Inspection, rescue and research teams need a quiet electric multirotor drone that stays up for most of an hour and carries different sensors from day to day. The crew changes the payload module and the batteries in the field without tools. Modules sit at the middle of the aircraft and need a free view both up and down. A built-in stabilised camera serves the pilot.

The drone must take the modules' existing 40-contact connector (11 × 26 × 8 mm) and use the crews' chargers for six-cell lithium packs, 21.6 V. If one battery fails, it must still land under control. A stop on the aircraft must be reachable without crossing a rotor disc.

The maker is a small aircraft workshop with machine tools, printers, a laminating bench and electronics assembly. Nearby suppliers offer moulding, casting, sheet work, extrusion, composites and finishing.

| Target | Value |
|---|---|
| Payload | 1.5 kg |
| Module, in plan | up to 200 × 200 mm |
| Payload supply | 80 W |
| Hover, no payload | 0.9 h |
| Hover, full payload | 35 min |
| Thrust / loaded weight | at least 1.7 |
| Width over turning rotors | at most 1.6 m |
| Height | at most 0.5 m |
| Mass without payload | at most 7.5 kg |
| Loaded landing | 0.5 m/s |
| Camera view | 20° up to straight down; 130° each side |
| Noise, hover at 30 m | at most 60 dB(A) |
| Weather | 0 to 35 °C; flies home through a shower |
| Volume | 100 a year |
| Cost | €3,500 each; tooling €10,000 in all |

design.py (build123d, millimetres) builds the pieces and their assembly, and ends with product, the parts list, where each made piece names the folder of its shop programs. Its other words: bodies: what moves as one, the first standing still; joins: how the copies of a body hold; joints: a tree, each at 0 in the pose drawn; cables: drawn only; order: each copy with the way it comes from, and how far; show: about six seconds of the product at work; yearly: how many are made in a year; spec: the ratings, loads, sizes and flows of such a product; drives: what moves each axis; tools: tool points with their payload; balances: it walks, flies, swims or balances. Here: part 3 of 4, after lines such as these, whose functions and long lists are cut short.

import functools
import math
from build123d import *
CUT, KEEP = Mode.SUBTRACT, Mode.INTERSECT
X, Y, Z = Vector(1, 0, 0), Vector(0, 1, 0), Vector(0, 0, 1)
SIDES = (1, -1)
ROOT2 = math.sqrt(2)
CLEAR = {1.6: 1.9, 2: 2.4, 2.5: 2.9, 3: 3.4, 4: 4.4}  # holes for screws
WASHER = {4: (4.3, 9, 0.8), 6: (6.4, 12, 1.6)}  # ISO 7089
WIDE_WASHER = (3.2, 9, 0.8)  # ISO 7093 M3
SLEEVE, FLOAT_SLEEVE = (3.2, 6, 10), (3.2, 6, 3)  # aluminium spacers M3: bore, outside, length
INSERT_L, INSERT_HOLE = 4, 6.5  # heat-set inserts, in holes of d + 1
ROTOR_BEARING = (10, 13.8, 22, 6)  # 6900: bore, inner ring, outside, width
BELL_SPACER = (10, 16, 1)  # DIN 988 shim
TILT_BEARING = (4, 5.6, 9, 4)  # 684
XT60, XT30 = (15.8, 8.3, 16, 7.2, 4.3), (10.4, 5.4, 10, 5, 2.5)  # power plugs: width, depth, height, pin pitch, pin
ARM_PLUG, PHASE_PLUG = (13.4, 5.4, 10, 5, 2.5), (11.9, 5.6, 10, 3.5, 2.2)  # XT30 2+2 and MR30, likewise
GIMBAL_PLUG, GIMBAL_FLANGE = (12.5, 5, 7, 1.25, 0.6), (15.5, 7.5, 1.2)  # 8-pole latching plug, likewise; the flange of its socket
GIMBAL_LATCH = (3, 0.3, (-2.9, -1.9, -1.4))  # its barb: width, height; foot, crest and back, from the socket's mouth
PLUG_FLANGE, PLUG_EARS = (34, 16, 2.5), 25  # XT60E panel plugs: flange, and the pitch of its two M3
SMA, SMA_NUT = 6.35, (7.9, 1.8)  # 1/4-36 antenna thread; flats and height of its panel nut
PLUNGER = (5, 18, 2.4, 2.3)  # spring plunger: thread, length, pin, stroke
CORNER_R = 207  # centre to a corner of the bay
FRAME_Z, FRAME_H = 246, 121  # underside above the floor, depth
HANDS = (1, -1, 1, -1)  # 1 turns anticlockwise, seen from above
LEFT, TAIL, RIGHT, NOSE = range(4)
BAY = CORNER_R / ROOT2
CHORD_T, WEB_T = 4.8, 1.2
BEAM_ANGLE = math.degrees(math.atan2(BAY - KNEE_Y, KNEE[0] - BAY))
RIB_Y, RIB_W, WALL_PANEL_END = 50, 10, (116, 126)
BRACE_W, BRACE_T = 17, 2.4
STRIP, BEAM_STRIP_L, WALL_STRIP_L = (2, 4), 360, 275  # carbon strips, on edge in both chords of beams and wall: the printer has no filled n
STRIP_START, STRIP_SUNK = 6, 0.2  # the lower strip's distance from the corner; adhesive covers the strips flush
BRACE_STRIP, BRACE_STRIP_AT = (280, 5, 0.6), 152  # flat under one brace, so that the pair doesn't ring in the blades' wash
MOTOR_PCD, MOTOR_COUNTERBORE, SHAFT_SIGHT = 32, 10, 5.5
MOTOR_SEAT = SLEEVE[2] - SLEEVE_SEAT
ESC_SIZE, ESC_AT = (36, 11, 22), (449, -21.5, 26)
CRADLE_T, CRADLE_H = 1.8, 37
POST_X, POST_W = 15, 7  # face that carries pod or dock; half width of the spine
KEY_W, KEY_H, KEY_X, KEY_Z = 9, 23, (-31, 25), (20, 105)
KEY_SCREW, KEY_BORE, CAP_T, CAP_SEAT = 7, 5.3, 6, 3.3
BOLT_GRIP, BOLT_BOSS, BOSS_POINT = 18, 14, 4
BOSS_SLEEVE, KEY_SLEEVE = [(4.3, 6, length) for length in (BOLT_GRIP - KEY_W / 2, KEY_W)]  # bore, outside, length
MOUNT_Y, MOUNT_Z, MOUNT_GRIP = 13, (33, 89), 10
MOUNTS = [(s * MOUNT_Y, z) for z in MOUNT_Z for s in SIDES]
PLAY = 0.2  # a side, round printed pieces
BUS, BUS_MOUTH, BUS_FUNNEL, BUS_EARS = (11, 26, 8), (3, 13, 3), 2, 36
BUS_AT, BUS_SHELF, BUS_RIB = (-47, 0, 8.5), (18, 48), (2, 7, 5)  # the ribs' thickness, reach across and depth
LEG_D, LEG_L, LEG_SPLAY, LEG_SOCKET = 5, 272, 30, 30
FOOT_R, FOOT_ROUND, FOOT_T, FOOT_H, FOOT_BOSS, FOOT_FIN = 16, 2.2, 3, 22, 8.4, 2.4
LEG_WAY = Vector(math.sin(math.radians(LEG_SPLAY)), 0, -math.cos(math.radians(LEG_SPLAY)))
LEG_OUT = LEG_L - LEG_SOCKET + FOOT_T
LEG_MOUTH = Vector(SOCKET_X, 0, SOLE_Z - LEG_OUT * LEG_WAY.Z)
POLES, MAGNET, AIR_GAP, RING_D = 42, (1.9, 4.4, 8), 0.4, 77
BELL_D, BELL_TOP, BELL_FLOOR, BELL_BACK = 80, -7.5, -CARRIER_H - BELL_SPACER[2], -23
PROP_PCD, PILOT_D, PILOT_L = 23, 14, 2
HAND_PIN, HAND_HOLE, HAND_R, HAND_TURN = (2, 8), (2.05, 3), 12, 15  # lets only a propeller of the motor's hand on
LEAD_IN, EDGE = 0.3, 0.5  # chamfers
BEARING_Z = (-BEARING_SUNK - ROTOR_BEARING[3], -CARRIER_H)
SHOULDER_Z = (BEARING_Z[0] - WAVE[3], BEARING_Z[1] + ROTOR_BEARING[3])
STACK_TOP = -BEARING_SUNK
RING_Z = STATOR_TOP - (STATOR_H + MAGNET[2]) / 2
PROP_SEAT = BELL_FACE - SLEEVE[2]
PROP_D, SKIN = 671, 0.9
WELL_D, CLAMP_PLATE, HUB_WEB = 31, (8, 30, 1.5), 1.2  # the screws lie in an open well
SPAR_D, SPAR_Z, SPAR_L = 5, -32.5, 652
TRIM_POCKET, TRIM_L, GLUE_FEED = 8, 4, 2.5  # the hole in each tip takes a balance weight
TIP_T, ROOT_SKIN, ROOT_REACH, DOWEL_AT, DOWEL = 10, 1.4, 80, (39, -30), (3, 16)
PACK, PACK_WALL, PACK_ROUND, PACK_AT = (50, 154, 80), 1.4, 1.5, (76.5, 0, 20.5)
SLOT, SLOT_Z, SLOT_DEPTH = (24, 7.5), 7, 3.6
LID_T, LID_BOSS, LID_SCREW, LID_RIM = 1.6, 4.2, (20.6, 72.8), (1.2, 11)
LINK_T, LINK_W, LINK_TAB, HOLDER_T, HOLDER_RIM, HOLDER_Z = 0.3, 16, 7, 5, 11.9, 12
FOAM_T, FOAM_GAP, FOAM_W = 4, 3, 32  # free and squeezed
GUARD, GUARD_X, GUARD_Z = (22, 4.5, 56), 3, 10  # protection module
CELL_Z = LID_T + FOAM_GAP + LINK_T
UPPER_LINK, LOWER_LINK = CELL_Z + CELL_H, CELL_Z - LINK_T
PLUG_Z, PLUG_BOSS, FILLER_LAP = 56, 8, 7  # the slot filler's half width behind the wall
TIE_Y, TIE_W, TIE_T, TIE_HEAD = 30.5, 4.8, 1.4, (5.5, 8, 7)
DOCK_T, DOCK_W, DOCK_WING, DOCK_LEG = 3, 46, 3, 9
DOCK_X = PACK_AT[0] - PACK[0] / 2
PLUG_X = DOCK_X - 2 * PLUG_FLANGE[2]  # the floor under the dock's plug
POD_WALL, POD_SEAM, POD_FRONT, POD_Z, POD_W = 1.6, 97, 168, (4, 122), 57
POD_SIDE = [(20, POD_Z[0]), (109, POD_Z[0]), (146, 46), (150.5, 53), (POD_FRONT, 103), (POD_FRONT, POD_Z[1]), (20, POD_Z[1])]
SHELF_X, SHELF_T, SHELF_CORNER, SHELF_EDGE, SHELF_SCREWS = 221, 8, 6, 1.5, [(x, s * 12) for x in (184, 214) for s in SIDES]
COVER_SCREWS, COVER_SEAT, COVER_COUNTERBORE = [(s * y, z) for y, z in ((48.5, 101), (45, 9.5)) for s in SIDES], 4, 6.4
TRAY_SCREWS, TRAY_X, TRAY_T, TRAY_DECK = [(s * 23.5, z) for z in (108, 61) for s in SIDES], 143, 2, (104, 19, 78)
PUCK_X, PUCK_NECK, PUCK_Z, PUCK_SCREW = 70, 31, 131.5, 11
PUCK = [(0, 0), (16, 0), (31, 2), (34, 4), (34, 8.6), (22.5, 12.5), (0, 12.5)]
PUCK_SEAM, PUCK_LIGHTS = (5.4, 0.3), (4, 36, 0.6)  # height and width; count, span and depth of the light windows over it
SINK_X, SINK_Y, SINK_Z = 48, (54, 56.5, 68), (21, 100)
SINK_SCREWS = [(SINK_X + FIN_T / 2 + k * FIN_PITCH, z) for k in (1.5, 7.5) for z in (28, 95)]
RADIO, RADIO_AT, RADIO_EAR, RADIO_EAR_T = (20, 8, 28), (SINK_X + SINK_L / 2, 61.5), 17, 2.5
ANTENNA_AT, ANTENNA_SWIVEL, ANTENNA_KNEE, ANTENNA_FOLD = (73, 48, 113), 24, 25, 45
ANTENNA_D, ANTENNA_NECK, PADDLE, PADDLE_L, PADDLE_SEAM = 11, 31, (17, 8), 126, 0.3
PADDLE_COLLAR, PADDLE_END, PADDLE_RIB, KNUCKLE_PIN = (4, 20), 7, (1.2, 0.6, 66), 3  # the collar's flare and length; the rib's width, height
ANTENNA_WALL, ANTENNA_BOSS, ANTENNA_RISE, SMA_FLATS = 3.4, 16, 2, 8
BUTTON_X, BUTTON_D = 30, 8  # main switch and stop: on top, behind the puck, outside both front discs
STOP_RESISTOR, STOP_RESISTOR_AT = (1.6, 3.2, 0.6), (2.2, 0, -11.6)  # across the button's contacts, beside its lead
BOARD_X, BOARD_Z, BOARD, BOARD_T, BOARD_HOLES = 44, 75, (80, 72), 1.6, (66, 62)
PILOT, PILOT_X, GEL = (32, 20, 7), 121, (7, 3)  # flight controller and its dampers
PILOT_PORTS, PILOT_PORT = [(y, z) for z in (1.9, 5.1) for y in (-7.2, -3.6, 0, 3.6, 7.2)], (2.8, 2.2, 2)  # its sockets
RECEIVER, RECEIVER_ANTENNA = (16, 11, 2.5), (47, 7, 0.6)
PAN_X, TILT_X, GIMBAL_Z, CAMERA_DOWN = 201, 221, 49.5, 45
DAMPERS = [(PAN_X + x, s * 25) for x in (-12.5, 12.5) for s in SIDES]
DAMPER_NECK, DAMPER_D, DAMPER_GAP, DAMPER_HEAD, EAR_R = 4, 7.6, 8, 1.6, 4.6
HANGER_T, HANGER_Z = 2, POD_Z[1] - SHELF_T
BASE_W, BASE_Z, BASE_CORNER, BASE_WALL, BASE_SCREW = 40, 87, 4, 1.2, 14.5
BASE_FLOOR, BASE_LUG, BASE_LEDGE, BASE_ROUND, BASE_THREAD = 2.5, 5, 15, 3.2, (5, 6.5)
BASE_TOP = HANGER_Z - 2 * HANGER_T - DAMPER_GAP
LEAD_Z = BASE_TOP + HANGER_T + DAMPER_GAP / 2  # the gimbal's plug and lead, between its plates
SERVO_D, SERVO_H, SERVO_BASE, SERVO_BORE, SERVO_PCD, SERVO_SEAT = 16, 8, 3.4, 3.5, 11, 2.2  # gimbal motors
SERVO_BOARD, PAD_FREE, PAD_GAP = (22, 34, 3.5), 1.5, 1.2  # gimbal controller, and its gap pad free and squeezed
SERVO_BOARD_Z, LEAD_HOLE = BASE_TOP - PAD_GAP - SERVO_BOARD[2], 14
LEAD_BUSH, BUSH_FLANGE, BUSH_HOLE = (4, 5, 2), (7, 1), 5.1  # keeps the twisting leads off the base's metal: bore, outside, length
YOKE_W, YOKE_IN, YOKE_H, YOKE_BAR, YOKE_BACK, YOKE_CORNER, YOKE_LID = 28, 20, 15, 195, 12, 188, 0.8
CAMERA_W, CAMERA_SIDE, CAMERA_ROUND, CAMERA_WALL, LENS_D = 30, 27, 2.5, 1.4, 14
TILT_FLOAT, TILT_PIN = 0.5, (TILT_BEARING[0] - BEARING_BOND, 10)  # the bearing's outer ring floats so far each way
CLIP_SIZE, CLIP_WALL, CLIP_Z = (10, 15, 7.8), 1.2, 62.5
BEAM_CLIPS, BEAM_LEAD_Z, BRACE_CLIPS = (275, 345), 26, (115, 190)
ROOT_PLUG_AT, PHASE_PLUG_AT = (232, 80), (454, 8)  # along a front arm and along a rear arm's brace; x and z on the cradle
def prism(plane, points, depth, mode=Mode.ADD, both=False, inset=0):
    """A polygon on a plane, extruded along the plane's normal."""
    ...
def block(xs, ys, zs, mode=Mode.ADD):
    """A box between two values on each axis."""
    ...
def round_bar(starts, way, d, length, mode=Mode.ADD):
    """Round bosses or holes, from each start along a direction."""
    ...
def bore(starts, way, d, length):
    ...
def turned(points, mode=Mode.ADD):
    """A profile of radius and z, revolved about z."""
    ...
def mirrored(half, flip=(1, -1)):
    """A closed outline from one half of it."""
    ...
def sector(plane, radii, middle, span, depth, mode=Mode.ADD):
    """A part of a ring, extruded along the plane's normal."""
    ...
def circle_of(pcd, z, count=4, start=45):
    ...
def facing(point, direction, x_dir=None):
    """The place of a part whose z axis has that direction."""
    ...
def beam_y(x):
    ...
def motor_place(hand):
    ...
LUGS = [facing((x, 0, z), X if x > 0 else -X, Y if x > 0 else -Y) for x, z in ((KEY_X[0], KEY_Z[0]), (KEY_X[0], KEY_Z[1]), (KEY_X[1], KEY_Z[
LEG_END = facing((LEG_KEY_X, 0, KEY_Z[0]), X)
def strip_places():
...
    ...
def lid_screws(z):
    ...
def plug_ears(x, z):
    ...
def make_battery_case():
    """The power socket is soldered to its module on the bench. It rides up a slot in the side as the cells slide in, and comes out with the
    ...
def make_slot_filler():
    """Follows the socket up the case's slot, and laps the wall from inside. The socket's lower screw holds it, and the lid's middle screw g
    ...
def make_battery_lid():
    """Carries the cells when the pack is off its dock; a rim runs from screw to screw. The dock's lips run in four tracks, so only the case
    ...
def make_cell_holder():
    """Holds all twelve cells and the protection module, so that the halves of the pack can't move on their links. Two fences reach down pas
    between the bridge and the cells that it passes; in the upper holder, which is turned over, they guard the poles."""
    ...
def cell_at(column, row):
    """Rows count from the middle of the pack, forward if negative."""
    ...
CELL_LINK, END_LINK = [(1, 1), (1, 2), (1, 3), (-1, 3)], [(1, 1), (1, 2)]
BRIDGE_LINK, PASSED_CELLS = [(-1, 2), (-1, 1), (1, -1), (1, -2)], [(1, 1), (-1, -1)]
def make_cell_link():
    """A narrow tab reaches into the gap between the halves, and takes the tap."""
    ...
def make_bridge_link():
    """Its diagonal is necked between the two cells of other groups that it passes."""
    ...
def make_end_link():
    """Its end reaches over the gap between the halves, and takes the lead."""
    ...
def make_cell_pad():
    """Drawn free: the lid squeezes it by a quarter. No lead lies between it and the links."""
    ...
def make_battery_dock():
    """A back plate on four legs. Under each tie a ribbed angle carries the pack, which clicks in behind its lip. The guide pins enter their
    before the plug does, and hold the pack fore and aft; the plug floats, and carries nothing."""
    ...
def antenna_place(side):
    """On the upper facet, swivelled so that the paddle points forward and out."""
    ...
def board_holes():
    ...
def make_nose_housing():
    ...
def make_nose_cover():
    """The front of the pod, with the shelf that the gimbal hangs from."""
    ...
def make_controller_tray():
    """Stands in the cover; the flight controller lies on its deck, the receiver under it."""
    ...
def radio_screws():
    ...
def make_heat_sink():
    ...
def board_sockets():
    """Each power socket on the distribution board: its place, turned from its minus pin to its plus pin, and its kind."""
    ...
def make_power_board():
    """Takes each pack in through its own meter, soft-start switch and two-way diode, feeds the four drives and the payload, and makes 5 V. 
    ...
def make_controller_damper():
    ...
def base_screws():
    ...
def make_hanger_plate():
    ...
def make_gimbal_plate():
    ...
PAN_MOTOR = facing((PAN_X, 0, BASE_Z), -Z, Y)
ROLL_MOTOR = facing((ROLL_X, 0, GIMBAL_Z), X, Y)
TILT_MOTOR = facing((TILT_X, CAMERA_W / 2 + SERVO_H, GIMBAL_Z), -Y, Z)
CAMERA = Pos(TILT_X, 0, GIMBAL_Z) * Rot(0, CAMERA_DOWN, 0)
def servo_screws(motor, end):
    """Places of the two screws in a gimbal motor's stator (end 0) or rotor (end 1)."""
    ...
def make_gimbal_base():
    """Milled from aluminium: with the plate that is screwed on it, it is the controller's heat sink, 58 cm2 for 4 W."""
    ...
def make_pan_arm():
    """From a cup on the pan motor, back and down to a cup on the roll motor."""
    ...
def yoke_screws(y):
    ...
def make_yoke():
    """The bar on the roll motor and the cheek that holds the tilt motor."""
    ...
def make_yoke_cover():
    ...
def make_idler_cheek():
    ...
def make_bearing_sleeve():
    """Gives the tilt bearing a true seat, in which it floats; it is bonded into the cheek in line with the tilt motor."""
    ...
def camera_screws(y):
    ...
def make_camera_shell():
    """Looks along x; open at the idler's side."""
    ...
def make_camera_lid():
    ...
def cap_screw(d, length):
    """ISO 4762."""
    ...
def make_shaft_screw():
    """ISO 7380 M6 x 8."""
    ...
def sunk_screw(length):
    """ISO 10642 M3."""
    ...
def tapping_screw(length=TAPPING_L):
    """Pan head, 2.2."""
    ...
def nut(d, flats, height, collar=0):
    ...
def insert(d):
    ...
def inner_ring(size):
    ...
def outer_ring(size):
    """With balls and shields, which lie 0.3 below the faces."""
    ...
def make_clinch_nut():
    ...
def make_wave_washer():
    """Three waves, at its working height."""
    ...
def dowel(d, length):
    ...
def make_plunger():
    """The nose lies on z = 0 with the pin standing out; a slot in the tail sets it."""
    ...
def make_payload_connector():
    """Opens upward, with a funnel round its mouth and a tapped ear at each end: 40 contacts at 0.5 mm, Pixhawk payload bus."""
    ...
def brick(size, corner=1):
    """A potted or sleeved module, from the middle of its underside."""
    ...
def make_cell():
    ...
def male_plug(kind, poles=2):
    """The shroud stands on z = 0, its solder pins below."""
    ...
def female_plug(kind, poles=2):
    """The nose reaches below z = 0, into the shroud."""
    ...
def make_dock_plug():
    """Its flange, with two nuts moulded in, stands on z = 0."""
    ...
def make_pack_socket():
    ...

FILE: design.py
def gimbal_barb(play, mode):
    """On the plug's nose, with a ramp each way."""
    (width, height, (foot, crest, back)), face = GIMBAL_LATCH, GIMBAL_PLUG[1] / 2 - 1
    return prism(Plane.YZ, [(face, foot), (face + height, crest), (face, back)], width / 2 + play, mode, both=True)


def make_gimbal_socket():
    """Its flange lies behind a wall, and its mouth is flush with the wall's face at z = 0."""
    with BuildPart() as socket:
        add(Pos(0, 0, -GIMBAL_PLUG[2]) * male_plug(GIMBAL_PLUG, 8))
        with BuildSketch(Plane.XY.offset(-POD_WALL)):
            Rectangle(*GIMBAL_FLANGE[:2])
            Rectangle(*GIMBAL_PLUG[:2], mode=CUT)
        extrude(amount=-GIMBAL_FLANGE[2])
        gimbal_barb(PLAY, CUT)
    return socket.part


def make_gimbal_plug():
    with BuildPart() as plug:
        add(female_plug(GIMBAL_PLUG, 8))
        gimbal_barb(0, Mode.ADD)
    return plug.part


def make_strip(length):
    with BuildPart() as strip:
        block((0, length), (-STRIP[0] / 2, STRIP[0] / 2), (STRIP_SUNK, STRIP_SUNK + STRIP[1]))
    return strip.part


def make_flight_controller():
    """With two rows of keyed sockets in its rear end."""
    with BuildPart() as controller:
        add(brick(PILOT))
        with BuildSketch(Plane.YZ.offset(-PILOT[0] / 2)):
            with Locations(*PILOT_PORTS):
                Rectangle(*PILOT_PORT[:2])
        extrude(amount=PILOT_PORT[2], mode=CUT)
    return controller.part


def make_lead_bush():
    """Its flange stands on z = 0."""
    inside, outside, length = LEAD_BUSH
    with BuildPart() as bush:
        round_bar([(0, 0, 0)], Z, *BUSH_FLANGE)
        round_bar([(0, 0, 0)], -Z, outside, length)
        bore([(0, 0, -length)], Z, inside, length + BUSH_FLANGE[1])
        fillet(bush.edges().group_by(Axis.Z)[-1], LEAD_IN)
    return bush.part


def make_gap_pad():
    """Drawn free: the gimbal plate squeezes it by a fifth."""
    with BuildPart() as pad:
        add(brick((*SERVO_BOARD[:2], PAD_FREE)))
        bore([(0, 0, 0)], Z, LEAD_HOLE, PAD_FREE)
    return pad.part


def make_balance_socket():
    with BuildPart() as socket:
        with BuildSketch():
            SlotOverall(*SLOT)
        extrude(amount=SLOT_DEPTH)
        with BuildSketch(Plane.XY.offset(SLOT_DEPTH)):
            SlotOverall(SLOT[0] - 1, SLOT[1] - 1)
        extrude(amount=0.6 - SLOT_DEPTH, mode=CUT)
    return socket.part


def make_battery_tie():
    """Round the pack and the dock's angle; the head lies at the upper inner corner."""
    x0, x1, z0, z1 = DOCK_X - DOCK_T, DOCK_X + PACK[0], PACK_AT[2] - DOCK_T, PACK_AT[2] + PACK[2]
    with BuildPart() as tie:
        with BuildSketch(Plane.XZ):
            with Locations(((x0 + x1) / 2, (z0 + z1) / 2)):
                RectangleRounded(x1 - x0 + 2 * TIE_T, z1 - z0 + 2 * TIE_T, PACK_ROUND + TIE_T)
                RectangleRounded(x1 - x0, z1 - z0, PACK_ROUND, mode=CUT)
        extrude(amount=TIE_W / 2, both=True)
        block((x0 - TIE_HEAD[0], x0), (-TIE_HEAD[1] / 2, TIE_HEAD[1] / 2), (z1 - TIE_HEAD[2], z1))
    return tie.part


def make_cable_clip():
    """A self-adhesive saddle; the cables pass along x."""
    length, width, height = CLIP_SIZE
    with BuildPart() as clip:
        block((-length / 2, length / 2), (-width / 2, width / 2), (0, height + CLIP_WALL))
        block((-length / 2, length / 2), (CLIP_WALL - width / 2, width / 2 - CLIP_WALL), (CLIP_WALL, height), CUT)
        block((-length / 2, length / 2), (-1, 1), (height, height + CLIP_WALL), CUT)
    return clip.part

def make_puck():
    with BuildPart() as puck:
        turned(PUCK)
        (rim, brow), (z, seam), (count, span, depth) = PUCK[4], PUCK_SEAM, PUCK_LIGHTS
        turned([(rim - seam, z - seam), (rim, z - seam), (rim, z), (rim - seam, z)], CUT)
        for k in range(count):
            sector(Plane.XY.offset(z + seam), (rim - depth, rim + 1), 360 * k / count, span, brow - z - 2 * seam, CUT)
        bore([(0, s * PUCK_SCREW, 0) for s in SIDES], Z, 2.5, 6)
    return puck.part


def make_antenna():
    """An SMA coupling along z, a knuckle, and a flat paddle folded over toward x."""
    fold = math.radians(ANTENNA_FOLD)
    stick = Plane((0, 0, ANTENNA_KNEE), x_dir=(math.cos(fold), 0, -math.sin(fold)), z_dir=(math.sin(fold), 0, math.cos(fold)))
    with BuildPart() as antenna:
        add(nut(SMA, ANTENNA_D - 1, 6))
        round_bar([(0, 0, 6)], Z, ANTENNA_D + 0.6, ANTENNA_KNEE - 12)
        block((-3.5, 3.5), (-2.5, 2.5), (6, ANTENNA_KNEE))
        round_bar([(0, -4, ANTENNA_KNEE)], Y, ANTENNA_D - 1, 8)
        round_bar([stick.origin], stick.z_dir, ANTENNA_D, ANTENNA_NECK)
        round_bar([(0, -ANTENNA_D / 2 - PADDLE_SEAM, ANTENNA_KNEE)], Y, KNUCKLE_PIN, ANTENNA_D + 2 * PADDLE_SEAM)
        # the collar flares from the neck to the paddle
        flare, root = ANTENNA_NECK + PADDLE_COLLAR[0], ANTENNA_NECK + PADDLE_COLLAR[1]
        for reach, width, depth in ((ANTENNA_NECK - 1, ANTENNA_D + 2, ANTENNA_D + 1), (flare, PADDLE[0] + 1, ANTENNA_D + 1), (root, PADDLE[0] + 1, PADDLE[1] + 1.5)):
            with BuildSketch(stick.offset(reach)):
                SlotOverall(width, depth)
        loft(ruled=True)
        with BuildSketch(stick.offset(root)):
            SlotOverall(*PADDLE)
        extrude(amount=PADDLE_L - root)
        # the paddle's round end, a rib that runs out along each face, and the seam between its two shells
        with BuildSketch(Plane(stick.offset(PADDLE_L).origin, x_dir=stick.x_dir, z_dir=stick.y_dir)):
            Rectangle(2 * PADDLE[0], 2 * PADDLE_END)
            RectangleRounded(PADDLE[0] + PADDLE_SEAM, 4 * PADDLE_END, PADDLE_END, align=(Align.CENTER, Align.MIN), mode=CUT)
        extrude(amount=PADDLE[1], both=True, mode=CUT)
        width, height, length = PADDLE_RIB
        prism(Plane(stick.offset(root).origin, x_dir=stick.y_dir, z_dir=stick.x_dir), mirrored([(PADDLE[1] / 2 + height, 0), (PADDLE[1] / 2, length)], (-1, 1)), width / 2, both=True)
        with BuildSketch(stick.offset(root)):
            with GridLocations(PADDLE[0], 0, 2, 1):
                Rectangle(2 * PADDLE_SEAM, PADDLE_SEAM)
        extrude(amount=PADDLE_L, mode=CUT)
    return antenna.part


def make_antenna_socket():
    with BuildPart() as socket:
        with BuildSketch(Plane.XY.offset(-ANTENNA_WALL)):
            RegularPolygon(SMA_FLATS / 2, 6, major_radius=False)
        extrude(amount=-2.5)
        round_bar([(0, 0, -ANTENNA_WALL)], Z, SMA, ANTENNA_WALL + ANTENNA_RISE + 5)
        round_bar([(0, 0, -ANTENNA_WALL)], -Z, 3, 6)
    return socket.part


def make_arming_button():
    with BuildPart() as button:
        turned([(0, -11), (BUTTON_D / 2, -11), (BUTTON_D / 2, 0), (5.5, 0), (5, 1.2), (3, 1.2), (3, 2.4), (0, 2.4)])
    return button.part


def make_radio():
    """Lies on the heat sink at z = 0, with an ear at each end."""
    with BuildPart() as radio:
        block((-RADIO[0] / 2, RADIO[0] / 2), (-RADIO[2] / 2, RADIO[2] / 2), (0, RADIO[1]))
        block((-RADIO[0] / 2, RADIO[0] / 2), (-RADIO_EAR - 3, RADIO_EAR + 3), (0, RADIO_EAR_T))
        bore([(0, s * RADIO_EAR, 0) for s in SIDES], Z, CLEAR[2], RADIO_EAR_T)
    return radio.part


def make_damper():
    """A hollow rubber ball with a neck and a head at each end, from the lower plate's underside."""
    a, b, c, top = DAMPER_NECK / 2, DAMPER_D / 2 - 0.4, DAMPER_D / 2, 2 * HANGER_T + DAMPER_GAP
    half = [(1, -DAMPER_HEAD), (b - 0.6, -DAMPER_HEAD), (b, -0.6), (b, 0), (a, 0), (a, HANGER_T), (b - 0.2, HANGER_T), (c, HANGER_T + 2)]
    with BuildPart() as damper:
        turned(half + [(r, top - z) for r, z in reversed(half)])
    return damper.part


def make_servo_stator():
    with BuildPart() as stator:
        turned([(SERVO_BORE / 2, 0), (SERVO_D / 2, 0), (SERVO_D / 2, SERVO_BASE), (3.5, SERVO_BASE), (3.5, SERVO_H - 1), (SERVO_BORE / 2, SERVO_H - 1)])
        bore([(s * SERVO_PCD / 2, 0, 0) for s in SIDES], Z, 1.6, SERVO_BASE)
    return stator.part


def make_servo_rotor():
    with BuildPart() as rotor:
        turned([(3.53, SERVO_BASE + 0.2), (SERVO_D / 2, SERVO_BASE + 0.2), (SERVO_D / 2, SERVO_H), (SERVO_BORE / 2, SERVO_H), (SERVO_BORE / 2, SERVO_H - 0.95), (3.53, SERVO_H - 0.95)])
        bore([(s * SERVO_PCD / 2, 0, SERVO_H) for s in SIDES], -Z, 1.6, 3.6)
    return rotor.part


def make_camera_module():
    """Sensor board with the inertial sensor, lens holder and lens."""
    inside = CAMERA_SIDE / 2 - CAMERA_WALL
    with BuildPart() as module:
        block((-inside, 4 - inside), (-10.5, 10.5), (-10.5, 10.5))
        round_bar([(4 - inside, 0, 0)], X, LENS_D, 2 * inside - 4.2)
        bore([(inside - 0.8, 0, 0)], X, LENS_D - 3, 1)
    return module.part


# ================================================================ Places

def placed(frames, places):
    return [frame * place for frame in frames for place in places]


ARM_AT = [Pos(0, 0, FRAME_Z) * Rot(0, 0, 90 * k - 45) for k in range(4)]
CORNER_AT = [Rot(0, 0, 90 * k) * Pos(CORNER_R, 0, FRAME_Z) for k in range(4)]
MOTOR_AT = [arm * motor_place(hand) for arm, hand in zip(ARM_AT, HANDS)]
ROTOR_AT = [motor * Rot(0, 0, 45 - 90 * k) for k, motor in enumerate(MOTOR_AT)]
WEDGE_AT = [motor * Rot(0, 0, 90 - 90 * hand) for motor, hand in zip(MOTOR_AT, HANDS)]
ESC_PLACES = [arm * Pos(ESC_AT[0], hand * ESC_AT[1], ESC_AT[2] - ESC_SIZE[2] / 2) for arm, hand in zip(ARM_AT, HANDS)]
POD = CORNER_AT[NOSE]
DOCK_AT = [CORNER_AT[LEFT], CORNER_AT[RIGHT]]
PACK_PLACES = [dock * Pos(PACK_AT) for dock in DOCK_AT]
BOARD_AT = POD * facing((BOARD_X, 0, BOARD_Z), X, Y)
SERVO_AT = [POD * motor for motor in (PAN_MOTOR, ROLL_MOTOR, TILT_MOTOR)]
SOLE = facing(LEG_MOUTH + LEG_WAY * LEG_OUT, -LEG_WAY, LEG_WAY.cross(Y))

USED_LUGS = [(k, n) for k in range(4) for n in range(3) if (k, n) != (NOSE, 2)]  # the pod covers the last
CAPPED_LUGS = [lug for lug in USED_LUGS if lug != (NOSE, 0)]
DETENT_LUGS = [(k, n) for k, n in CAPPED_LUGS if n < 2]
DETENTS = [CORNER_AT[k] * LUGS[n] for k, n in DETENT_LUGS]
LUG_HOLES = [CORNER_AT[k] * LUGS[n] * Pos(0, s * KEY_SCREW, 0) for k, n in USED_LUGS for s in SIDES]
LEG_ENDS = placed(CORNER_AT, [LEG_END])
BOLT_HEADS, BOLT_NUTS = [placed(CORNER_AT, [facing((0, s * BOLT_GRIP, z), Y * s) for z in KEY_Z]) for s in (-1, 1)]
BEAM_STRIPS, WALL_STRIPS = [placed(ARM_AT, places) for places in strip_places()]
MOTOR_HOLES = placed(MOTOR_AT, [Pos(p) for p in circle_of(MOTOR_PCD, MOTOR_SEAT)])
PROP_HOLES = placed(ROTOR_AT, [facing(p, -Z) for p in circle_of(PROP_PCD, PROP_SEAT)])
MOUNT_HOLES = placed(DOCK_AT + [POD], [facing((POST_X, y, z), X) for y, z in MOUNTS])
POD_HOLES = [*[POD * facing((POD_SEAM, y, z), X) for y, z in COVER_SCREWS], *[POD * facing((TRAY_X, y, z), X) for y, z in TRAY_SCREWS]]
BOARD_POSTS = [BOARD_AT * Pos(x, y) for x, y in board_holes()]
SINK_HOLES = [POD * facing((x, SINK_Y[0], z), Y) for x, z in SINK_SCREWS]
BASE_HOLES = [POD * Pos(x, y, BASE_TOP) for x, y in base_screws()]
CELLS = [(column, row) for row in (-3, -2, -1, 1, 2, 3) for column in SIDES]
HALF_TURNS = [Rot(), Rot(0, 0, 180)]
HOLDER_PLACES = [Pos(0, 0, HOLDER_Z), Pos(0, 0, CELL_Z + UPPER_LINK - HOLDER_Z) * Rot(180, 0, 0)]
LINK_PLACES = placed([Pos(0, 0, LOWER_LINK), Pos(0, 0, UPPER_LINK + LINK_T) * Rot(0, 180, 0)], HALF_TURNS)
DOCK_PLUGS = placed(DOCK_AT, [facing((PLUG_X, 0, PLUG_Z), X, Z)])
SOCKET_HOLES = placed(DOCK_AT, [facing(p, -X) for p in plug_ears(DOCK_X, PLUG_Z)])
FLOAT_EARS = [*placed(DOCK_AT, [facing(p, -X) for p in plug_ears(PLUG_X, PLUG_Z)]), *[POD * facing(Vector(BUS_AT) + Y * s * BUS_EARS / 2, -Z) for s in SIDES]]
BIG_SOCKETS, SMALL_SOCKETS = [[BOARD_AT * Pos(0, 0, BOARD_T) * place for place, kind in board_sockets() if kind == size] for size in (XT60, XT30)]
GIMBAL_SOCKET = POD * facing((POD_FRONT, 0, LEAD_Z), X, Y)
BUTTON = POD * Pos(BUTTON_X, 0, POD_Z[1])
CHIN = [Vector(x, 0, z) for x, z in POD_SIDE[1:3]]
CHIN_AT = facing((CHIN[0] + CHIN[1]) / 2, (CHIN[1] - CHIN[0]).cross(Y), CHIN[1] - CHIN[0]) * Pos(0, 0, POD_WALL)
IDLER = POD * facing((TILT_X, -YOKE_IN, GIMBAL_Z), -Y)
WALL_CLIPS = placed((ARM_AT[0], ARM_AT[3]), [facing((BAY - CHORD_T / 2, s * RIB_Y, CLIP_Z), -X, Y) for s in SIDES])
BRACE_WAY = Vector(1, -1, 0) / ROOT2


def brace_point(side, along, z):
    """On the flat brace that starts at the corner on that side of the arm."""
    return Vector(BAY + along * BRACE_WAY.X, side * (BAY + along * BRACE_WAY.Y), z)


def beam_point(side, x, z, off):
    """Beside the web of the beam on that side of the arm, so far inside the triangle."""
    return Vector(x, side * beam_y(x), z) + beam_normal(side) * (WEB_T / 2 + off)


def beam_normal(side):
    return Vector(-math.sin(math.radians(BEAM_ANGLE)), -side * math.cos(math.radians(BEAM_ANGLE)), 0)


def beam_run(side):
    return Z.cross(beam_normal(side)) * side


def root_plug(k):
    """Lies flat on a front arm's beam or a rear arm's brace, and opens toward the corner."""
    hand, off = HANDS[k], ARM_PLUG[1] / 2
    if k in FRONT_ARMS:
        return ARM_AT[k] * facing(beam_point(-hand, ROOT_PLUG_AT[0], BEAM_LEAD_Z, off), -beam_run(-hand), Z)
    return ARM_AT[k] * facing(brace_point(hand, ROOT_PLUG_AT[1], BRACE_T + off), (-1, hand, 0), (1, hand, 0))


FRONT_ARMS, REAR_ARMS = (0, 3), (1, 2)
BRACE_STRIPS = [arm * facing(brace_point(hand, BRACE_STRIP_AT, 0), -Z, (1, -hand, 0)) for arm, hand in zip(ARM_AT, HANDS)]
ARM_CLIPS = [*[ARM_AT[k] * facing(beam_point(-HANDS[k], x, BEAM_LEAD_Z, 0), beam_normal(-HANDS[k]), beam_run(-HANDS[k])) for k in FRONT_ARMS for x in BEAM_CLIPS],
             *[ARM_AT[k] * facing(brace_point(HANDS[k], along, BRACE_T), Z, (1, -HANDS[k], 0)) for k in REAR_ARMS for along in BRACE_CLIPS]]
ROOT_PLUGS = [root_plug(k) for k in range(4)]
CRADLE_Y = ESC_AT[1] + ESC_SIZE[1] / 2 + CRADLE_T
PHASE_PLUGS = [arm * facing((PHASE_PLUG_AT[0], hand * (CRADLE_Y + PHASE_PLUG[1] / 2), PHASE_PLUG_AT[1]), -X, Z) for arm, hand in zip(ARM_AT, HANDS)]


if __name__ == "__main__":
    def copies(piece, places):
        return [place * piece for place in places]

    def raised(places, z):
        return [place * Pos(0, 0, z) for place in places]

    assembly = Compound(children=[
        *copies(make_arm(), ARM_AT[0::2]),  # Arm CCW
        *copies(make_arm_cw(), ARM_AT[1::2]),  # Arm CW
        *copies(make_strip(BEAM_STRIP_L), BEAM_STRIPS),  # Beam strip
        *copies(make_strip(WALL_STRIP_L), WALL_STRIPS),  # Wall strip
        *copies(brick(BRACE_STRIP), BRACE_STRIPS),  # Brace strip
        *copies(make_corner_bracket(), [CORNER_AT[k] for k in (LEFT, RIGHT, NOSE)]),  # Corner bracket
        CORNER_AT[TAIL] * make_tail_bracket(),  # Tail bracket-1
        *copies(make_boss_sleeve(), raised(BOLT_HEADS + BOLT_NUTS, -BOSS_SLEEVE[2])),  # Boss sleeve
        *copies(make_key_sleeve(), raised(BOLT_HEADS, -BOSS_SLEEVE[2] - KEY_SLEEVE[2])),  # Key sleeve
        *copies(ring(*WASHER[4]), BOLT_HEADS + BOLT_NUTS),  # Corner washer
        *copies(cap_screw(4, 45), raised(BOLT_HEADS, WASHER[4][2])),  # Corner bolt
        *copies(nut(4, 7, 3.2, 1.8), raised(BOLT_NUTS, WASHER[4][2])),  # Corner nut
        *copies(insert(2.5), LUG_HOLES),  # Lug insert
        *copies(cap_screw(2.5, 8), raised(LUG_HOLES, CAP_SEAT)),  # Lug screw
        *copies(make_key_cap(), [CORNER_AT[k] * LUGS[n] for k, n in CAPPED_LUGS]),  # Key cap
        *copies(insert(PLUNGER[0]), raised(DETENTS, INSERT_L)),  # Detent insert
        *copies(make_plunger(), raised(DETENTS, CAP_T)),  # Pod detent
        POD * make_connector_shelf(),  # Connector shelf-1
        POD * Pos(BUS_AT) * make_payload_connector(),  # Payload connector-1
        *copies(ring(*FLOAT_SLEEVE), FLOAT_EARS),  # Float sleeve
        *copies(ring(*WIDE_WASHER), raised(FLOAT_EARS, FLOAT_SLEEVE[2])),  # Float washer
        *copies(cap_screw(3, 6), raised(FLOAT_EARS, FLOAT_SLEEVE[2] + WIDE_WASHER[2])),  # Float screw
        *copies(make_leg_socket(), CORNER_AT),  # Leg socket
        *copies(insert(3), LEG_ENDS),  # Leg insert
        *copies(ring(*WIDE_WASHER), raised(LEG_ENDS, CAP_T)),  # Leg washer
        *copies(cap_screw(3, 12), raised(LEG_ENDS, CAP_T + WIDE_WASHER[2])),  # Leg screw
        *copies(dowel(LEG_D, LEG_L), placed(CORNER_AT, raised([SOLE], FOOT_T))),  # Leg rod
        *copies(make_foot(), placed(CORNER_AT, [SOLE])),  # Foot

        *copies(make_cant_wedge(), WEDGE_AT),  # Cant wedge
        *copies(make_stator_carrier(), MOTOR_AT),  # Stator carrier
        *copies(ring(*SLEEVE), raised(MOTOR_HOLES, -SLEEVE[2])),  # Motor sleeve
        *copies(ring(*WIDE_WASHER), MOTOR_HOLES),  # Motor washer
        *copies(cap_screw(3, 16), raised(MOTOR_HOLES, WIDE_WASHER[2])),  # Motor screw
        *copies(make_stator_core(), MOTOR_AT),  # Stator core
        *copies(make_stator_winding(), MOTOR_AT),  # Stator winding
        *copies(outer_ring(ROTOR_BEARING), placed(MOTOR_AT, [Pos(0, 0, z) for z in BEARING_Z])),  # Rotor bearing outer
        *copies(inner_ring(ROTOR_BEARING), placed(MOTOR_AT, [Pos(0, 0, z) for z in BEARING_Z])),  # Rotor bearing inner
        *copies(make_wave_washer(), raised(MOTOR_AT, SHOULDER_Z[0])),  # Wave washer
        *copies(make_inner_spacer(), raised(MOTOR_AT, SHOULDER_Z[1])),  # Inner spacer
        *copies(ring(*BELL_SPACER), raised(MOTOR_AT, BELL_FLOOR)),  # Bell spacer
        *copies(make_rotor_shaft(), ROTOR_AT),  # Rotor shaft
        *copies(make_bell(), ROTOR_AT),  # Bell
        *copies(dowel(*HAND_PIN), [at * facing(hand_pin(hand) + Z * HAND_HOLE[1], -Z) for at, hand in zip(ROTOR_AT, HANDS)]),  # Hand pin
        *copies(make_magnet_ring(), ROTOR_AT),  # Magnet ring
        *copies(make_bell_rim(), raised(ROTOR_AT, RING_Z + MAGNET[2])),  # Bell rim
        *copies(ring(*WASHER[6]), raised(ROTOR_AT, STACK_TOP)),  # Shaft washer
        *copies(make_shaft_screw(), raised(ROTOR_AT, STACK_TOP + WASHER[6][2])),  # Shaft screw
        *copies(brick(ESC_SIZE, 2), ESC_PLACES),  # Speed controller
        *copies(make_cable_clip(), WALL_CLIPS + ARM_CLIPS),  # Cable clip
        *copies(male_plug(ARM_PLUG), ROOT_PLUGS),  # Arm plug
        *copies(female_plug(ARM_PLUG), raised(ROOT_PLUGS, ARM_PLUG[2])),  # Arm socket
        *copies(male_plug(PHASE_PLUG, 3), PHASE_PLUGS),  # Motor plug
        *copies(female_plug(PHASE_PLUG, 3), raised(PHASE_PLUGS, PHASE_PLUG[2])),  # Motor socket

        *copies(make_propeller_half(), placed(ROTOR_AT[0::2], HALF_TURNS)),  # Propeller half CCW
        *copies(make_propeller_half_cw(), placed(ROTOR_AT[1::2], HALF_TURNS)),  # Propeller half CW
        *copies(dowel(SPAR_D, SPAR_L), placed(ROTOR_AT, [facing((0, SPAR_L / 2, SPAR_Z), -Y)])),  # Spar
        *copies(dowel(*DOWEL), placed(ROTOR_AT, [facing((s * DOWEL_AT[0], DOWEL[1] / 2, DOWEL_AT[1]), -Y) for s in SIDES])),  # Hub dowel
        *copies(make_trim_weight(), placed(placed(ROTOR_AT, HALF_TURNS), [facing((0, TRIM_POCKET - PROP_D / 2, SPAR_Z), -Y)])),  # Trim weight
        *copies(ring(*SLEEVE), raised(PROP_HOLES, -SLEEVE[2])),  # Propeller sleeve
        *copies(make_clamp_plate(), raised(ROTOR_AT, PROP_SEAT - CLAMP_PLATE[2])),  # Clamp plate
        *copies(cap_screw(3, 16), raised(PROP_HOLES, CLAMP_PLATE[2])),  # Propeller screw

        *copies(make_battery_dock(), DOCK_AT),  # Battery dock
        *copies(insert(3), MOUNT_HOLES),  # Mount insert
        *copies(cap_screw(3, 14), raised(MOUNT_HOLES, MOUNT_GRIP)),  # Mount screw
        *copies(make_dock_plug(), DOCK_PLUGS),  # Dock plug
        *copies(make_pack_socket(), raised(DOCK_PLUGS, PLUG_FLANGE[2])),  # Pack socket
        *copies(insert(3), SOCKET_HOLES),  # Socket insert
        *copies(sunk_screw(8), raised(SOCKET_HOLES, PLUG_FLANGE[2])),  # Socket screw
        *copies(make_battery_case(), PACK_PLACES),  # Battery case
        *copies(make_slot_filler(), PACK_PLACES),  # Slot filler
        *copies(make_battery_lid(), PACK_PLACES),  # Battery lid
        *copies(tapping_screw(), placed(PACK_PLACES, [facing(p, -Z) for p in lid_screws(LID_T)])),  # Lid screw
        *copies(make_cell(), placed(PACK_PLACES, [Pos(cell_at(*cell) + Z * CELL_Z) for cell in CELLS])),  # Cell
        *copies(make_cell_holder(), placed(PACK_PLACES, HOLDER_PLACES)),  # Cell holder
        *copies(make_cell_link(), placed(PACK_PLACES, LINK_PLACES)),  # Cell link
        *copies(make_bridge_link(), raised(PACK_PLACES, LOWER_LINK)),  # Bridge link
        *copies(make_end_link(), placed(raised(PACK_PLACES, UPPER_LINK), HALF_TURNS)),  # End link
        *copies(make_cell_pad(), placed(PACK_PLACES, [Pos(0, 0, z) for z in (LID_T, PACK[2] - PACK_WALL - FOAM_T)])),  # Cell pad
        *copies(brick(GUARD), placed(PACK_PLACES, [Pos(GUARD_X, 0, GUARD_Z)])),  # Protection module
        *copies(make_balance_socket(), placed(PACK_PLACES, [facing((0, SLOT_DEPTH - PACK[1] / 2, SLOT_Z), -Y, X)])),  # Balance socket
        *copies(make_battery_tie(), placed(DOCK_AT, [Pos(0, s * TIE_Y, 0) for s in SIDES])),  # Battery tie

        POD * make_nose_housing(),  # Nose housing-1
        POD * make_nose_cover(),  # Nose cover-1
        POD * make_controller_tray(),  # Controller tray-1
        *copies(insert(2.5), POD_HOLES + BOARD_POSTS),  # Pod insert
        *copies(cap_screw(2.5, 8), raised(POD_HOLES, COVER_SEAT)),  # Cover screw
        BOARD_AT * make_power_board(),  # Power board-1
        *copies(cap_screw(2.5, 6), raised(BOARD_POSTS, BOARD_T)),  # Board screw
        *copies(male_plug(XT60), BIG_SOCKETS),  # XT60 male
        *copies(female_plug(XT60), raised(BIG_SOCKETS, XT60[2])),  # XT60 female
        *copies(male_plug(XT30), SMALL_SOCKETS),  # XT30 male
        *copies(female_plug(XT30), raised(SMALL_SOCKETS, XT30[2])),  # XT30 female
        *copies(make_controller_damper(), [POD * Pos(PILOT_X + a * (PILOT[0] / 2 - 4), b * (PILOT[1] / 2 - 4), TRAY_DECK[2]) for a in SIDES for b in SIDES]),  # Controller damper
        POD * Pos(PILOT_X, 0, TRAY_DECK[2] + GEL[1]) * make_flight_controller(),  # Flight controller-1
        POD * Pos(PILOT_X, 0, TRAY_DECK[2] - TRAY_T - RECEIVER[2]) * brick(RECEIVER),  # Receiver-1
        POD * CHIN_AT * brick(RECEIVER_ANTENNA),  # Receiver antenna-1
        POD * make_heat_sink(),  # Heat sink-1
        *copies(insert(2), SINK_HOLES),  # Small insert
        *copies(cap_screw(2, 6), raised(SINK_HOLES, SINK_Y[1] - SINK_Y[0])),  # Sink screw
        POD * facing((RADIO_AT[0], SINK_Y[0], RADIO_AT[1]), -Y, X) * make_radio(),  # Radio-1
        *copies(cap_screw(2, 5), [POD * facing((x, SINK_Y[0] - RADIO_EAR_T, z), -Y) for x, z in radio_screws()]),  # Radio screw
        *copies(make_antenna_socket(), [POD * antenna_place(s) for s in SIDES]),  # Antenna socket
        *copies(nut(SMA, *SMA_NUT), [POD * antenna_place(s) for s in SIDES]),  # Antenna nut
        *copies(make_antenna(), raised([POD * antenna_place(s) for s in SIDES], ANTENNA_RISE)),  # Antenna
        POD * Pos(PUCK_X, 0, PUCK_Z) * make_puck(),  # Positioning puck-1
        *copies(cap_screw(2.5, 8), [POD * facing((PUCK_X, s * PUCK_SCREW, PUCK_Z - 4), -Z) for s in SIDES]),  # Puck screw
        BUTTON * make_arming_button(),  # Arming button-1
        BUTTON * facing((0, 0, -POD_WALL), -Z) * nut(BUTTON_D, 10, 2),  # Button nut-1
        BUTTON * Pos(*STOP_RESISTOR_AT) * brick(STOP_RESISTOR, 0.2),  # Stop resistor-1
        GIMBAL_SOCKET * make_gimbal_socket(),  # Gimbal socket-1
        GIMBAL_SOCKET * make_gimbal_plug(),  # Gimbal plug-1

        POD * Pos(0, 0, HANGER_Z - HANGER_T) * make_hanger_plate(),  # Hanger plate-1
        *copies(make_clinch_nut(), [POD * facing((x, y, HANGER_Z - HANGER_T), -Z) for x, y in SHELF_SCREWS]),  # Hanger nut
        *copies(sunk_screw(12), [POD * Pos(x, y, POD_Z[1]) for x, y in SHELF_SCREWS]),  # Shelf screw
        *copies(make_damper(), [POD * Pos(x, y, BASE_TOP) for x, y in DAMPERS]),  # Gimbal damper
        POD * Pos(0, 0, BASE_TOP) * make_gimbal_plate(),  # Gimbal plate-1
        *copies(cap_screw(2, 6), raised(BASE_HOLES, HANGER_T)),  # Base screw
        POD * make_gimbal_base(),  # Gimbal base-1
        POD * Pos(PAN_X, 0, BASE_Z + BASE_FLOOR) * make_lead_bush(),  # Lead bush-1
        POD * Pos(PAN_X, 0, SERVO_BOARD_Z) * brick(SERVO_BOARD),  # Gimbal controller-1
        POD * Pos(PAN_X, 0, BASE_TOP - PAD_GAP) * make_gap_pad(),  # Gap pad-1

        *copies(make_servo_stator(), SERVO_AT),  # Gimbal motor stator
        *copies(make_servo_rotor(), SERVO_AT),  # Gimbal motor rotor
        *copies(cap_screw(1.6, 5), [screw for motor in SERVO_AT for end in (0, 1) for screw in servo_screws(motor, end)]),  # Gimbal screw
        POD * make_pan_arm(),  # Pan arm-1
        POD * make_yoke(),  # Yoke-1
        POD * make_yoke_cover(),  # Yoke cover-1
        POD * make_idler_cheek(),  # Idler cheek-1
        *copies(tapping_screw(), [POD * facing(p, -Y) for p in yoke_screws(-YOKE_IN - 3)]),  # Cheek screw
        IDLER * make_bearing_sleeve(),  # Bearing sleeve-1
        IDLER * Pos(0, 0, TILT_FLOAT) * outer_ring(TILT_BEARING),  # Tilt bearing outer-1
        IDLER * Pos(0, 0, TILT_FLOAT) * inner_ring(TILT_BEARING),  # Tilt bearing inner-1
        IDLER * Pos(0, 0, TILT_FLOAT + TILT_BEARING[3] - TILT_PIN[1]) * dowel(*TILT_PIN),  # Tilt pin-1
        POD * CAMERA * make_camera_shell(),  # Camera shell-1
        POD * CAMERA * make_camera_lid(),  # Camera lid-1
        *copies(tapping_screw(), [POD * CAMERA * facing(p, -Y) for p in camera_screws(-CAMERA_W / 2)]),  # Camera screw
        POD * CAMERA * make_camera_module(),  # Camera module-1
    ])


# ================================================================ Product

def made(name, material="PA12", finish="#2b2b2d plastic"):
    return {name: {"folder": name.lower().replace(" ", "_"), "material": material, "finish": finish}}


def standard(name, size, finish="blackened steel", **more):
    return {name: {"bought": size, "finish": finish, **more}}


def unit(name, what, grams, finish="#1c1c1e plastic", **more):
    return {name: {"bought": what, "grams": grams, "finish": finish, **more}}


def thread(male, d, pitch, start, end):
    return {"male": male, "d": d, "pitch": pitch, "from": list(start), "to": list(end)}


def pick(name, *numbers):
    return [f"{name}-{n}" for n in numbers]


def batch(name, size, k):
    """The k-th set of that many copies."""
    return pick(name, *range(size * k + 1, size * k + size + 1))


STATOR = "wound outrunner stator 7007, 36 slots, 150 rpm/V, 88 milliohm, 25 V, 16 A lasting, 27 A peak"
SERVO = "hollow-shaft brushless gimbal motor 16 x 8 with magnetic encoder, 12 V, 0.03 N m/A, 0.5 A peak"
PIECES = {}
for entry in (
        made("Arm CCW", "ASA"), made("Arm CW", "ASA"),
        *[made(name) for name in ("Corner bracket", "Tail bracket", "Key cap", "Connector shelf", "Leg socket", "Foot", "Cant wedge", "Propeller half CCW", "Propeller half CW", "Battery dock",
                                  "Battery case", "Slot filler", "Battery lid", "Cell holder", "Nose housing", "Nose cover", "Controller tray", "Pan arm", "Yoke", "Yoke cover",
                                  "Idler cheek", "Camera shell", "Camera lid")],
        *[made(name, "aluminium 6061-T6", "#2b2b2d anodised aluminium") for name in ("Stator carrier", "Gimbal base")],
        *[made(name, "aluminium 6061-T6", "#a3182a anodised aluminium") for name in ("Bell", "Bell rim")],
        made("Rotor shaft", "stainless steel 303", "stainless steel"), *[made(name, "aluminium 6061-T6", "aluminium") for name in ("Inner spacer", "Bearing sleeve", "Boss sleeve", "Key sleeve")],
        made("Clamp plate", "aluminium 5052-H32", "aluminium"), made("Trim weight", "brass C360", "brass"),
        *[made(name, "steel DC01", "nickel") for name in ("Cell link", "Bridge link", "End link")],
        made("Cell pad", "foam", "black foam"), made("Controller damper", "foam", "black foam"), made("Power board", "FR4", "green plastic"),
        made("Heat sink", "aluminium 6063-T6", "#1c1c1e anodised aluminium"),
        *[made(name, "aluminium 5052-H32", "#1c1c1e anodised aluminium") for name in ("Hanger plate", "Gimbal plate")],
        standard("Corner bolt", "ISO4762 M4x45"), standard("Corner washer", "ISO7089 M4"), standard("Corner nut", "ISO10511 M4"),
        *[standard(name, "ISO4762 M2.5x8") for name in ("Lug screw", "Cover screw", "Puck screw")],
        *[standard(name, "ISO4762 M3x16") for name in ("Motor screw", "Propeller screw")], standard("Mount screw", "ISO4762 M3x14"), standard("Leg screw", "ISO4762 M3x12"),
        standard("Float screw", "ISO4762 M3x6"), standard("Socket screw", "ISO10642 M3x8"),
        *[unit(name, "large washer ISO7093 M3, 9 x 0.8, zinc steel", 0.35, "blackened steel", material="steel") for name in ("Motor washer", "Leg washer", "Float washer")],
        standard("Shaft screw", "ISO7380 M6x8"), standard("Shaft washer", "ISO7089 M6"),
        standard("Board screw", "ISO4762 M2.5x6"), standard("Sink screw", "ISO4762 M2x6"), standard("Radio screw", "ISO4762 M2x5"), standard("Base screw", "ISO4762 M2x6"),
        standard("Gimbal screw", "ISO4762 M1.6x5"), standard("Shelf screw", "ISO10642 M3x12"), standard("Hanger nut", "CLINCH M3"),
        *[standard(name, "TAPPING 2.2x9.5") for name in ("Lid screw", "Cheek screw", "Camera screw")], standard("Detent insert", "INSERT M5x4", "brass"),
        standard("Lug insert", "INSERT M2.5x4", "brass"), standard("Pod insert", "INSERT M2.5x4", "brass"), *[standard(name, "INSERT M3x4", "brass") for name in ("Mount insert", "Leg insert", "Socket insert")],
        standard("Small insert", "INSERT M2x4", "brass"), standard("Hub dowel", "ISO2338 3x16", "steel"), standard("Hand pin", "ISO2338 2x8", "steel"),
        *[standard(f"Rotor bearing {part}", "BEARING 6900", "steel") for part in ("outer", "inner")],
        *[standard(f"Tilt bearing {part}", "BEARING 684", "steel") for part in ("outer", "inner")],
        unit("Tilt pin", "parallel pin 4 h8 x 10, stainless steel", 1, "steel", material="stainless steel 304"),
        *[unit(name, "aluminium round spacer M3 x 10, plain, outside 6", 0.55, "aluminium", material="aluminium") for name in ("Motor sleeve", "Propeller sleeve")],
        unit("Float sleeve", "aluminium round spacer M3 x 3, plain, outside 6", 0.16, "aluminium", material="aluminium"),
        unit("Bell spacer", "shim ring 10 x 16 x 1, steel, DIN 988", 0.96, "steel", material="steel"),
        unit("Wave washer", "wave spring washer for a 22 mm bearing bore, 21.6 x 17.8 x 0.3, 30 N", 0.28, "blackened steel", material="spring steel", flexible=True),
        unit("Leg rod", "pultruded carbon fibre rod 5 x 272", 8.3, "#111112 gloss plastic", material="carbon fibre"),
        *[unit(name, f"pultruded carbon fibre flat bar 4 x 2 x {length}", grams, "#2b2b2d plastic", material="carbon fibre")
          for name, length, grams in (("Beam strip", BEAM_STRIP_L, 4.5), ("Wall strip", WALL_STRIP_L, 3.4))],
        unit("Brace strip", "pultruded carbon fibre flat bar 5 x 0.6 x 280", 1.3, "#2b2b2d plastic", material="carbon fibre"),
        unit("Spar", "pultruded carbon fibre rod 5 x 652", 19.9, "#111112 gloss plastic", material="carbon fibre"),
        unit("Stator core", STATOR, 72, "blackened steel", material="electrical steel"), unit("Stator winding", STATOR, 38, "#8a5236 gloss paint", material="copper"),
        unit("Magnet ring", "outrunner motor rotor ring 77 x 8, 42 neodymium poles in a steel yoke", 38, "blackened steel", material="steel"),
        unit("Speed controller", "sensorless brushless speed controller 6S 40 A, limited to 27 A and in braking to 10 A, with capacitor and current telemetry", 16),
        unit("Cable clip", "self-adhesive nylon cable clip 10 x 15", 0.6, material="pa66"),
        unit("Pod detent", "spring plunger M5 x 18, pin with 2.3 stroke, slot, steel, 5 to 18 N", 1.9, "blackened steel", material="steel",
             threads=[thread(True, PLUNGER[0], 0.8, (0, 0, -PLUNGER[1]), (0, 0, 0))]),
        unit("Payload connector", "payload bus connector module, 40 contacts, 25 V 5 A", 5,
             threads=[thread(False, 3, 0.5, (0, s * BUS_EARS / 2, 0), (0, s * BUS_EARS / 2, PLUG_FLANGE[2])) for s in SIDES]),
        unit("Dock plug", "XT60E panel connector, male, 30 A lasting, 60 A peak", 4.8, "yellow plastic",
             threads=[thread(False, 3, 0.5, (s * PLUG_EARS / 2, 0, 0), (s * PLUG_EARS / 2, 0, PLUG_FLANGE[2])) for s in SIDES]),
        unit("Pack socket", "XT60E panel connector, female, 30 A lasting, 60 A peak", 4.2, "yellow plastic"),
        *[unit(name, f"XT30 2+2 power and signal connector, {sex}, 15 A lasting, 30 A peak", 1.3) for name, sex in (("Arm plug", "male"), ("Arm socket", "female"))],
        *[unit(name, f"MR30 three-pole motor connector, {sex}, 15 A lasting, 30 A peak", 1.3) for name, sex in (("Motor plug", "male"), ("Motor socket", "female"))],
        unit("Gimbal socket", "8-pole panel connector, 1.25 pitch, keyed, male, 1 A", 0.7), unit("Gimbal plug", "8-pole latching cable connector, 1.25 pitch, keyed, female, 1 A", 0.4),
        unit("XT60 male", "XT60 power connector, male, 30 A lasting, 60 A peak", 3.4, "yellow plastic"), unit("XT60 female", "XT60 power connector, female, 30 A lasting, 60 A peak", 3.4, "yellow plastic"),
        unit("XT30 male", "XT30 power connector, male, 15 A lasting, 30 A peak", 1, "yellow plastic"), unit("XT30 female", "XT30 power connector, female, 15 A lasting, 30 A peak", 1, "yellow plastic"),
        unit("Cell", "lithium-ion cell 21700, 3.6 V 6000 mAh, 30 A, 18 milliohm, with insulating ring", 70, "#3f7fb5 plastic", material="steel"),
        unit("Protection module", "lithium protection and balancing module 6S, 80 A lasting, opens at a short circuit, with fuse and thermistor", 16, "green plastic"),
        unit("Balance socket", "7-pole balance socket", 1.5, "black plastic"),
        unit("Battery tie", "releasable cable tie 4.8 x 370, nylon, 220 N", 2.5, material="pa66", flexible=True),
        unit("Flight controller", "flight controller 20 x 32, 5 V 1 W, three inertial sensors and barometer", 5.3, "green plastic"),
        unit("Receiver", "2.4 GHz control receiver with band filter and antenna socket, 5 V 0.3 W", 1, "green plastic"),
        unit("Receiver antenna", "self-adhesive flexible dipole antenna 2.4 GHz, with coaxial lead", 0.5),
        unit("Radio", "video and telemetry radio module 5.8 GHz, 25 V 5 W", 14, "aluminium"),
        unit("Antenna", "hinged paddle antenna 5.8 GHz, SMA", 14, threads=[thread(False, SMA, 0.706, (0, 0, 0), (0, 0, 6))]),
        unit("Antenna socket", "SMA bulkhead socket with pigtail", 3, "brass", material="brass", threads=[thread(True, SMA, 0.706, (0, 0, ANTENNA_RISE + 5), (0, 0, -ANTENNA_WALL))]),
        unit("Antenna nut", "thin panel nut 1/4-36, hexagon 7.9, 1.8 thick", 0.4, "#1c1c1e paint", material="brass", threads=[thread(False, SMA, 0.706, (0, 0, 0), (0, 0, SMA_NUT[1]))]),
        unit("Positioning puck", "satellite positioning receiver with compass, 68 mm, 5 V 1 W", 48,
             threads=[thread(False, 2.5, 0.45, (0, s * PUCK_SCREW, 0), (0, s * PUCK_SCREW, 6)) for s in SIDES]),
        unit("Arming button", "sealed latching push button M8, 30 V 0.1 A, main switch and stop", 3, threads=[thread(True, BUTTON_D, 0.75, (0, 0, 0), (0, 0, -11))]),
        unit("Stop resistor", "chip resistor 1206, 10 kilohm, 0.25 W", 0.01),
        unit("Button nut", "panel nut M8 x 0.75", 0.6, "brass", material="brass", threads=[thread(False, BUTTON_D, 0.75, (0, 0, 0), (0, 0, 2))]),
        unit("Gimbal damper", "gimbal damper ball, 4 mm neck", 0.5, "black rubber", material="rubber"),
        unit("Gimbal controller", "three-axis gimbal controller with motor drivers and video encoder, 25 V 4 W", 7, "green plastic"),
        unit("Lead bush", "flanged nylon cable bush 4 x 5 x 2, flange 7 x 1", 0.05, material="pa66"),
        unit("Gap pad", "thermal gap pad 22 x 34 x 1.5, silicone, 3 W/m K", 2.4, "grey rubber", material="silicone"),
        unit("Gimbal motor stator", SERVO, 4, "blackened steel", threads=[thread(False, 1.6, 0.35, (s * SERVO_PCD / 2, 0, 0), (s * SERVO_PCD / 2, 0, SERVO_BASE)) for s in SIDES]),
        unit("Gimbal motor rotor", SERVO, 4, "blackened steel", threads=[thread(False, 1.6, 0.35, (s * SERVO_PCD / 2, 0, SERVO_H), (s * SERVO_PCD / 2, 0, SERVO_H - 3.6)) for s in SIDES]),
        unit("Camera module", "4K camera module with lens and inertial sensor, 5 V 1 W", 12, "#0c0c10 gloss plastic")):
    PIECES.update(entry)

ROTORS = ("front left rotor", "rear left rotor", "rear right rotor", "front right rotor")
ARMS = ("Arm CCW-1", "Arm CW-1", "Arm CCW-2", "Arm CW-2")
BRACKETS = ("Corner bracket-1", "Tail bracket-1", "Corner bracket-2", "Corner bracket-3")
HALVES = [batch("Propeller half " + ("CCW" if hand > 0 else "CW"), 2, k // 2) for k, hand in enumerate(HANDS)]


def own(k, *names):
    """The k-th copy of each of these pieces."""
    return [f"{name}-{k + 1}" for name in names]


def lug_copies(name, corner, lugs):
    return [copy for n, lug in enumerate(USED_LUGS) if lug[0] == corner and lug[1] in lugs for copy in batch(name, 2, n)]


def boss_sleeves(arm, side):
    """An arm has the bolts' heads at one corner, and the nuts at the other."""
    return batch("Boss sleeve", 2, arm if side > 0 else 4 + (arm - 1) % 4)


def caps(corner, lugs):
    return [f"Key cap-{n + 1}" for n, lug in enumerate(CAPPED_LUGS) if lug[0] == corner and lug[1] in lugs]


def cells(pack, places, turn=1, flip=1):
    """Those under a link that is turned end for end, or turned over."""
    return [f"Cell-{len(CELLS) * pack + CELLS.index((turn * flip * column, turn * row)) + 1}" for column, row in places]


BODIES = {"frame": [ARMS[0]]}
for k, name in enumerate(ROTORS):
    BODIES[name] = [*own(k, "Rotor shaft", "Bell", "Bell rim", "Magnet ring", "Shaft washer", "Shaft screw", "Inner spacer", "Bell spacer", "Hand pin", "Spar", "Clamp plate"), *HALVES[k],
                    *batch("Rotor bearing inner", 2, k), *batch("Hub dowel", 2, k), *batch("Trim weight", 2, k), *batch("Propeller sleeve", 4, k), *batch("Propeller screw", 4, k)]
BODIES["pan arm"] = ["Pan arm-1", "Gimbal motor rotor-1", "Gimbal motor stator-2", *pick("Gimbal screw", 3, 4, 5, 6)]
BODIES["yoke"] = [*own(0, "Yoke", "Yoke cover", "Idler cheek", "Bearing sleeve", "Tilt bearing outer"), "Gimbal motor rotor-2", "Gimbal motor stator-3", *pick("Gimbal screw", 7, 8, 9, 10), *pick("Cheek screw", 1, 2)]
BODIES["camera"] = [*own(0, "Camera shell", "Camera lid", "Camera module", "Tilt pin", "Tilt bearing inner"), "Gimbal motor rotor-3", *pick("Gimbal screw", 11, 12), *pick("Camera screw", 1, 2)]

JOINS = []


def join(how, copies, host):
    JOINS.extend([copy, host, how] for copy in ([copies] if isinstance(copies, str) else copies))


for k in range(4):
    socket, rod, foot, carrier, core, shaft, bell, spar = own(k, "Leg socket", "Leg rod", "Foot", "Stator carrier", "Stator core", "Rotor shaft", "Bell", "Spar")
    join("press", lug_copies("Lug insert", k, range(3)) + own(k, "Leg insert"), BRACKETS[k])
    join("glue", batch("Beam strip", 4, k) + batch("Wall strip", 2, k) + own(k, "Brace strip") + boss_sleeves(k, 1) + boss_sleeves(k, -1), ARMS[k])
    join("glue", batch("Key sleeve", 2, k), BRACKETS[k])
    join("glue", [socket, foot], rod)
    join("glue", core, carrier)
    join("glue", f"Rotor bearing outer-{2 * k + 2}", carrier)
    join("glue", own(k, "Shaft screw"), shaft)
    join("glue", batch("Motor screw", 4, k), carrier)
    join("glue", batch("Propeller screw", 4, k), bell)
    join("glue", own(k, "Magnet ring", "Bell rim", "Hand pin"), bell)
    join("glue", own(k, "Cant wedge", "Speed controller", "Arm plug", "Motor socket") + batch("Motor sleeve", 4, k), ARMS[k])
    join("press", *own(k, "Arm socket", "Arm plug"))
    join("press", *own(k, "Motor plug", "Motor socket"))
    sleeves = batch("Propeller sleeve", 4, k)
    for half, weight, pair in zip(HALVES[k], batch("Trim weight", 2, k), (sleeves[2:], sleeves[:2])):
        join("glue", [spar, weight, *pair, *batch("Hub dowel", 2, k), *own(k, "Clamp plate")], half)
    join("glue", HALVES[k][0], HALVES[k][1])
for n, (k, lug) in enumerate(DETENT_LUGS):
    plunger, seat = own(n, "Pod detent", "Detent insert")
    join("press", seat, caps(k, [lug])[0])
    join("glue", plunger, seat)
for n, k in enumerate(FRONT_ARMS + FRONT_ARMS + REAR_ARMS):
    join("glue", batch("Cable clip", 2, n), ARMS[k])
for p in range(2):
    dock, case = own(p, "Battery dock", "Battery case")
    for copy, host in zip(batch("Socket insert", 2, p), [case, *own(p, "Slot filler")]):
        join("press", copy, host)
    join("glue", own(p, "Balance socket"), case)
    join("snap", case, dock)
    for tie in batch("Battery tie", 2, p):
        join("tie", [case, dock], tie)
    for name, (flip, turn) in zip(batch("Cell link", 4, p), [(flip, turn) for flip in SIDES for turn in SIDES]):
        join("weld", cells(p, CELL_LINK, turn, flip), name)
    for name, turn in zip(batch("End link", 2, p), SIDES):
        join("weld", cells(p, END_LINK, turn), name)
    join("weld", cells(p, BRIDGE_LINK), f"Bridge link-{p + 1}")
    for holder in batch("Cell holder", 2, p):
        join("glue", batch("Cell", len(CELLS), p) + own(p, "Protection module"), holder)
    join("glue", f"Cell pad-{2 * p + 1}", f"Battery lid-{p + 1}")
    join("glue", f"Cell pad-{2 * p + 2}", case)
for n, k in enumerate((LEFT, RIGHT, NOSE)):
    for copy, (y, _) in zip(batch("Mount insert", 4, n), MOUNTS):
        join("press", copy, ARMS[(k + (y > 0)) % 4])
join("press", [*batch("Pod insert", 4, 0), *batch("Pod insert", 4, 2), *batch("Small insert", 4, 0)], "Nose housing-1")
join("press", batch("Pod insert", 4, 1), "Controller tray-1")
join("solder", pick("XT60 male", 1, 2) + batch("XT30 male", 5, 0), "Power board-1")
join("solder", "Stop resistor-1", "Arming button-1")
for kind, numbers in (("XT60", (1, 2)), ("XT30", range(1, 6))):
    for n in numbers:
        join("press", f"{kind} female-{n}", f"{kind} male-{n}")
join("glue", batch("Controller damper", 4, 0) + ["Receiver-1"], "Controller tray-1")
join("glue", batch("Controller damper", 4, 0), "Flight controller-1")
join("glue", ["Receiver antenna-1", "Gimbal socket-1"], "Nose cover-1")
join("snap", "Gimbal plug-1", "Gimbal socket-1")
for plate in ("Hanger plate-1", "Gimbal plate-1"):
    join("snap", batch("Gimbal damper", 4, 0), plate)
join("glue", ["Gimbal base-1", "Gap pad-1"], "Gimbal controller-1")
join("glue", "Lead bush-1", "Gimbal base-1")
join("glue", "Yoke cover-1", "Yoke-1")
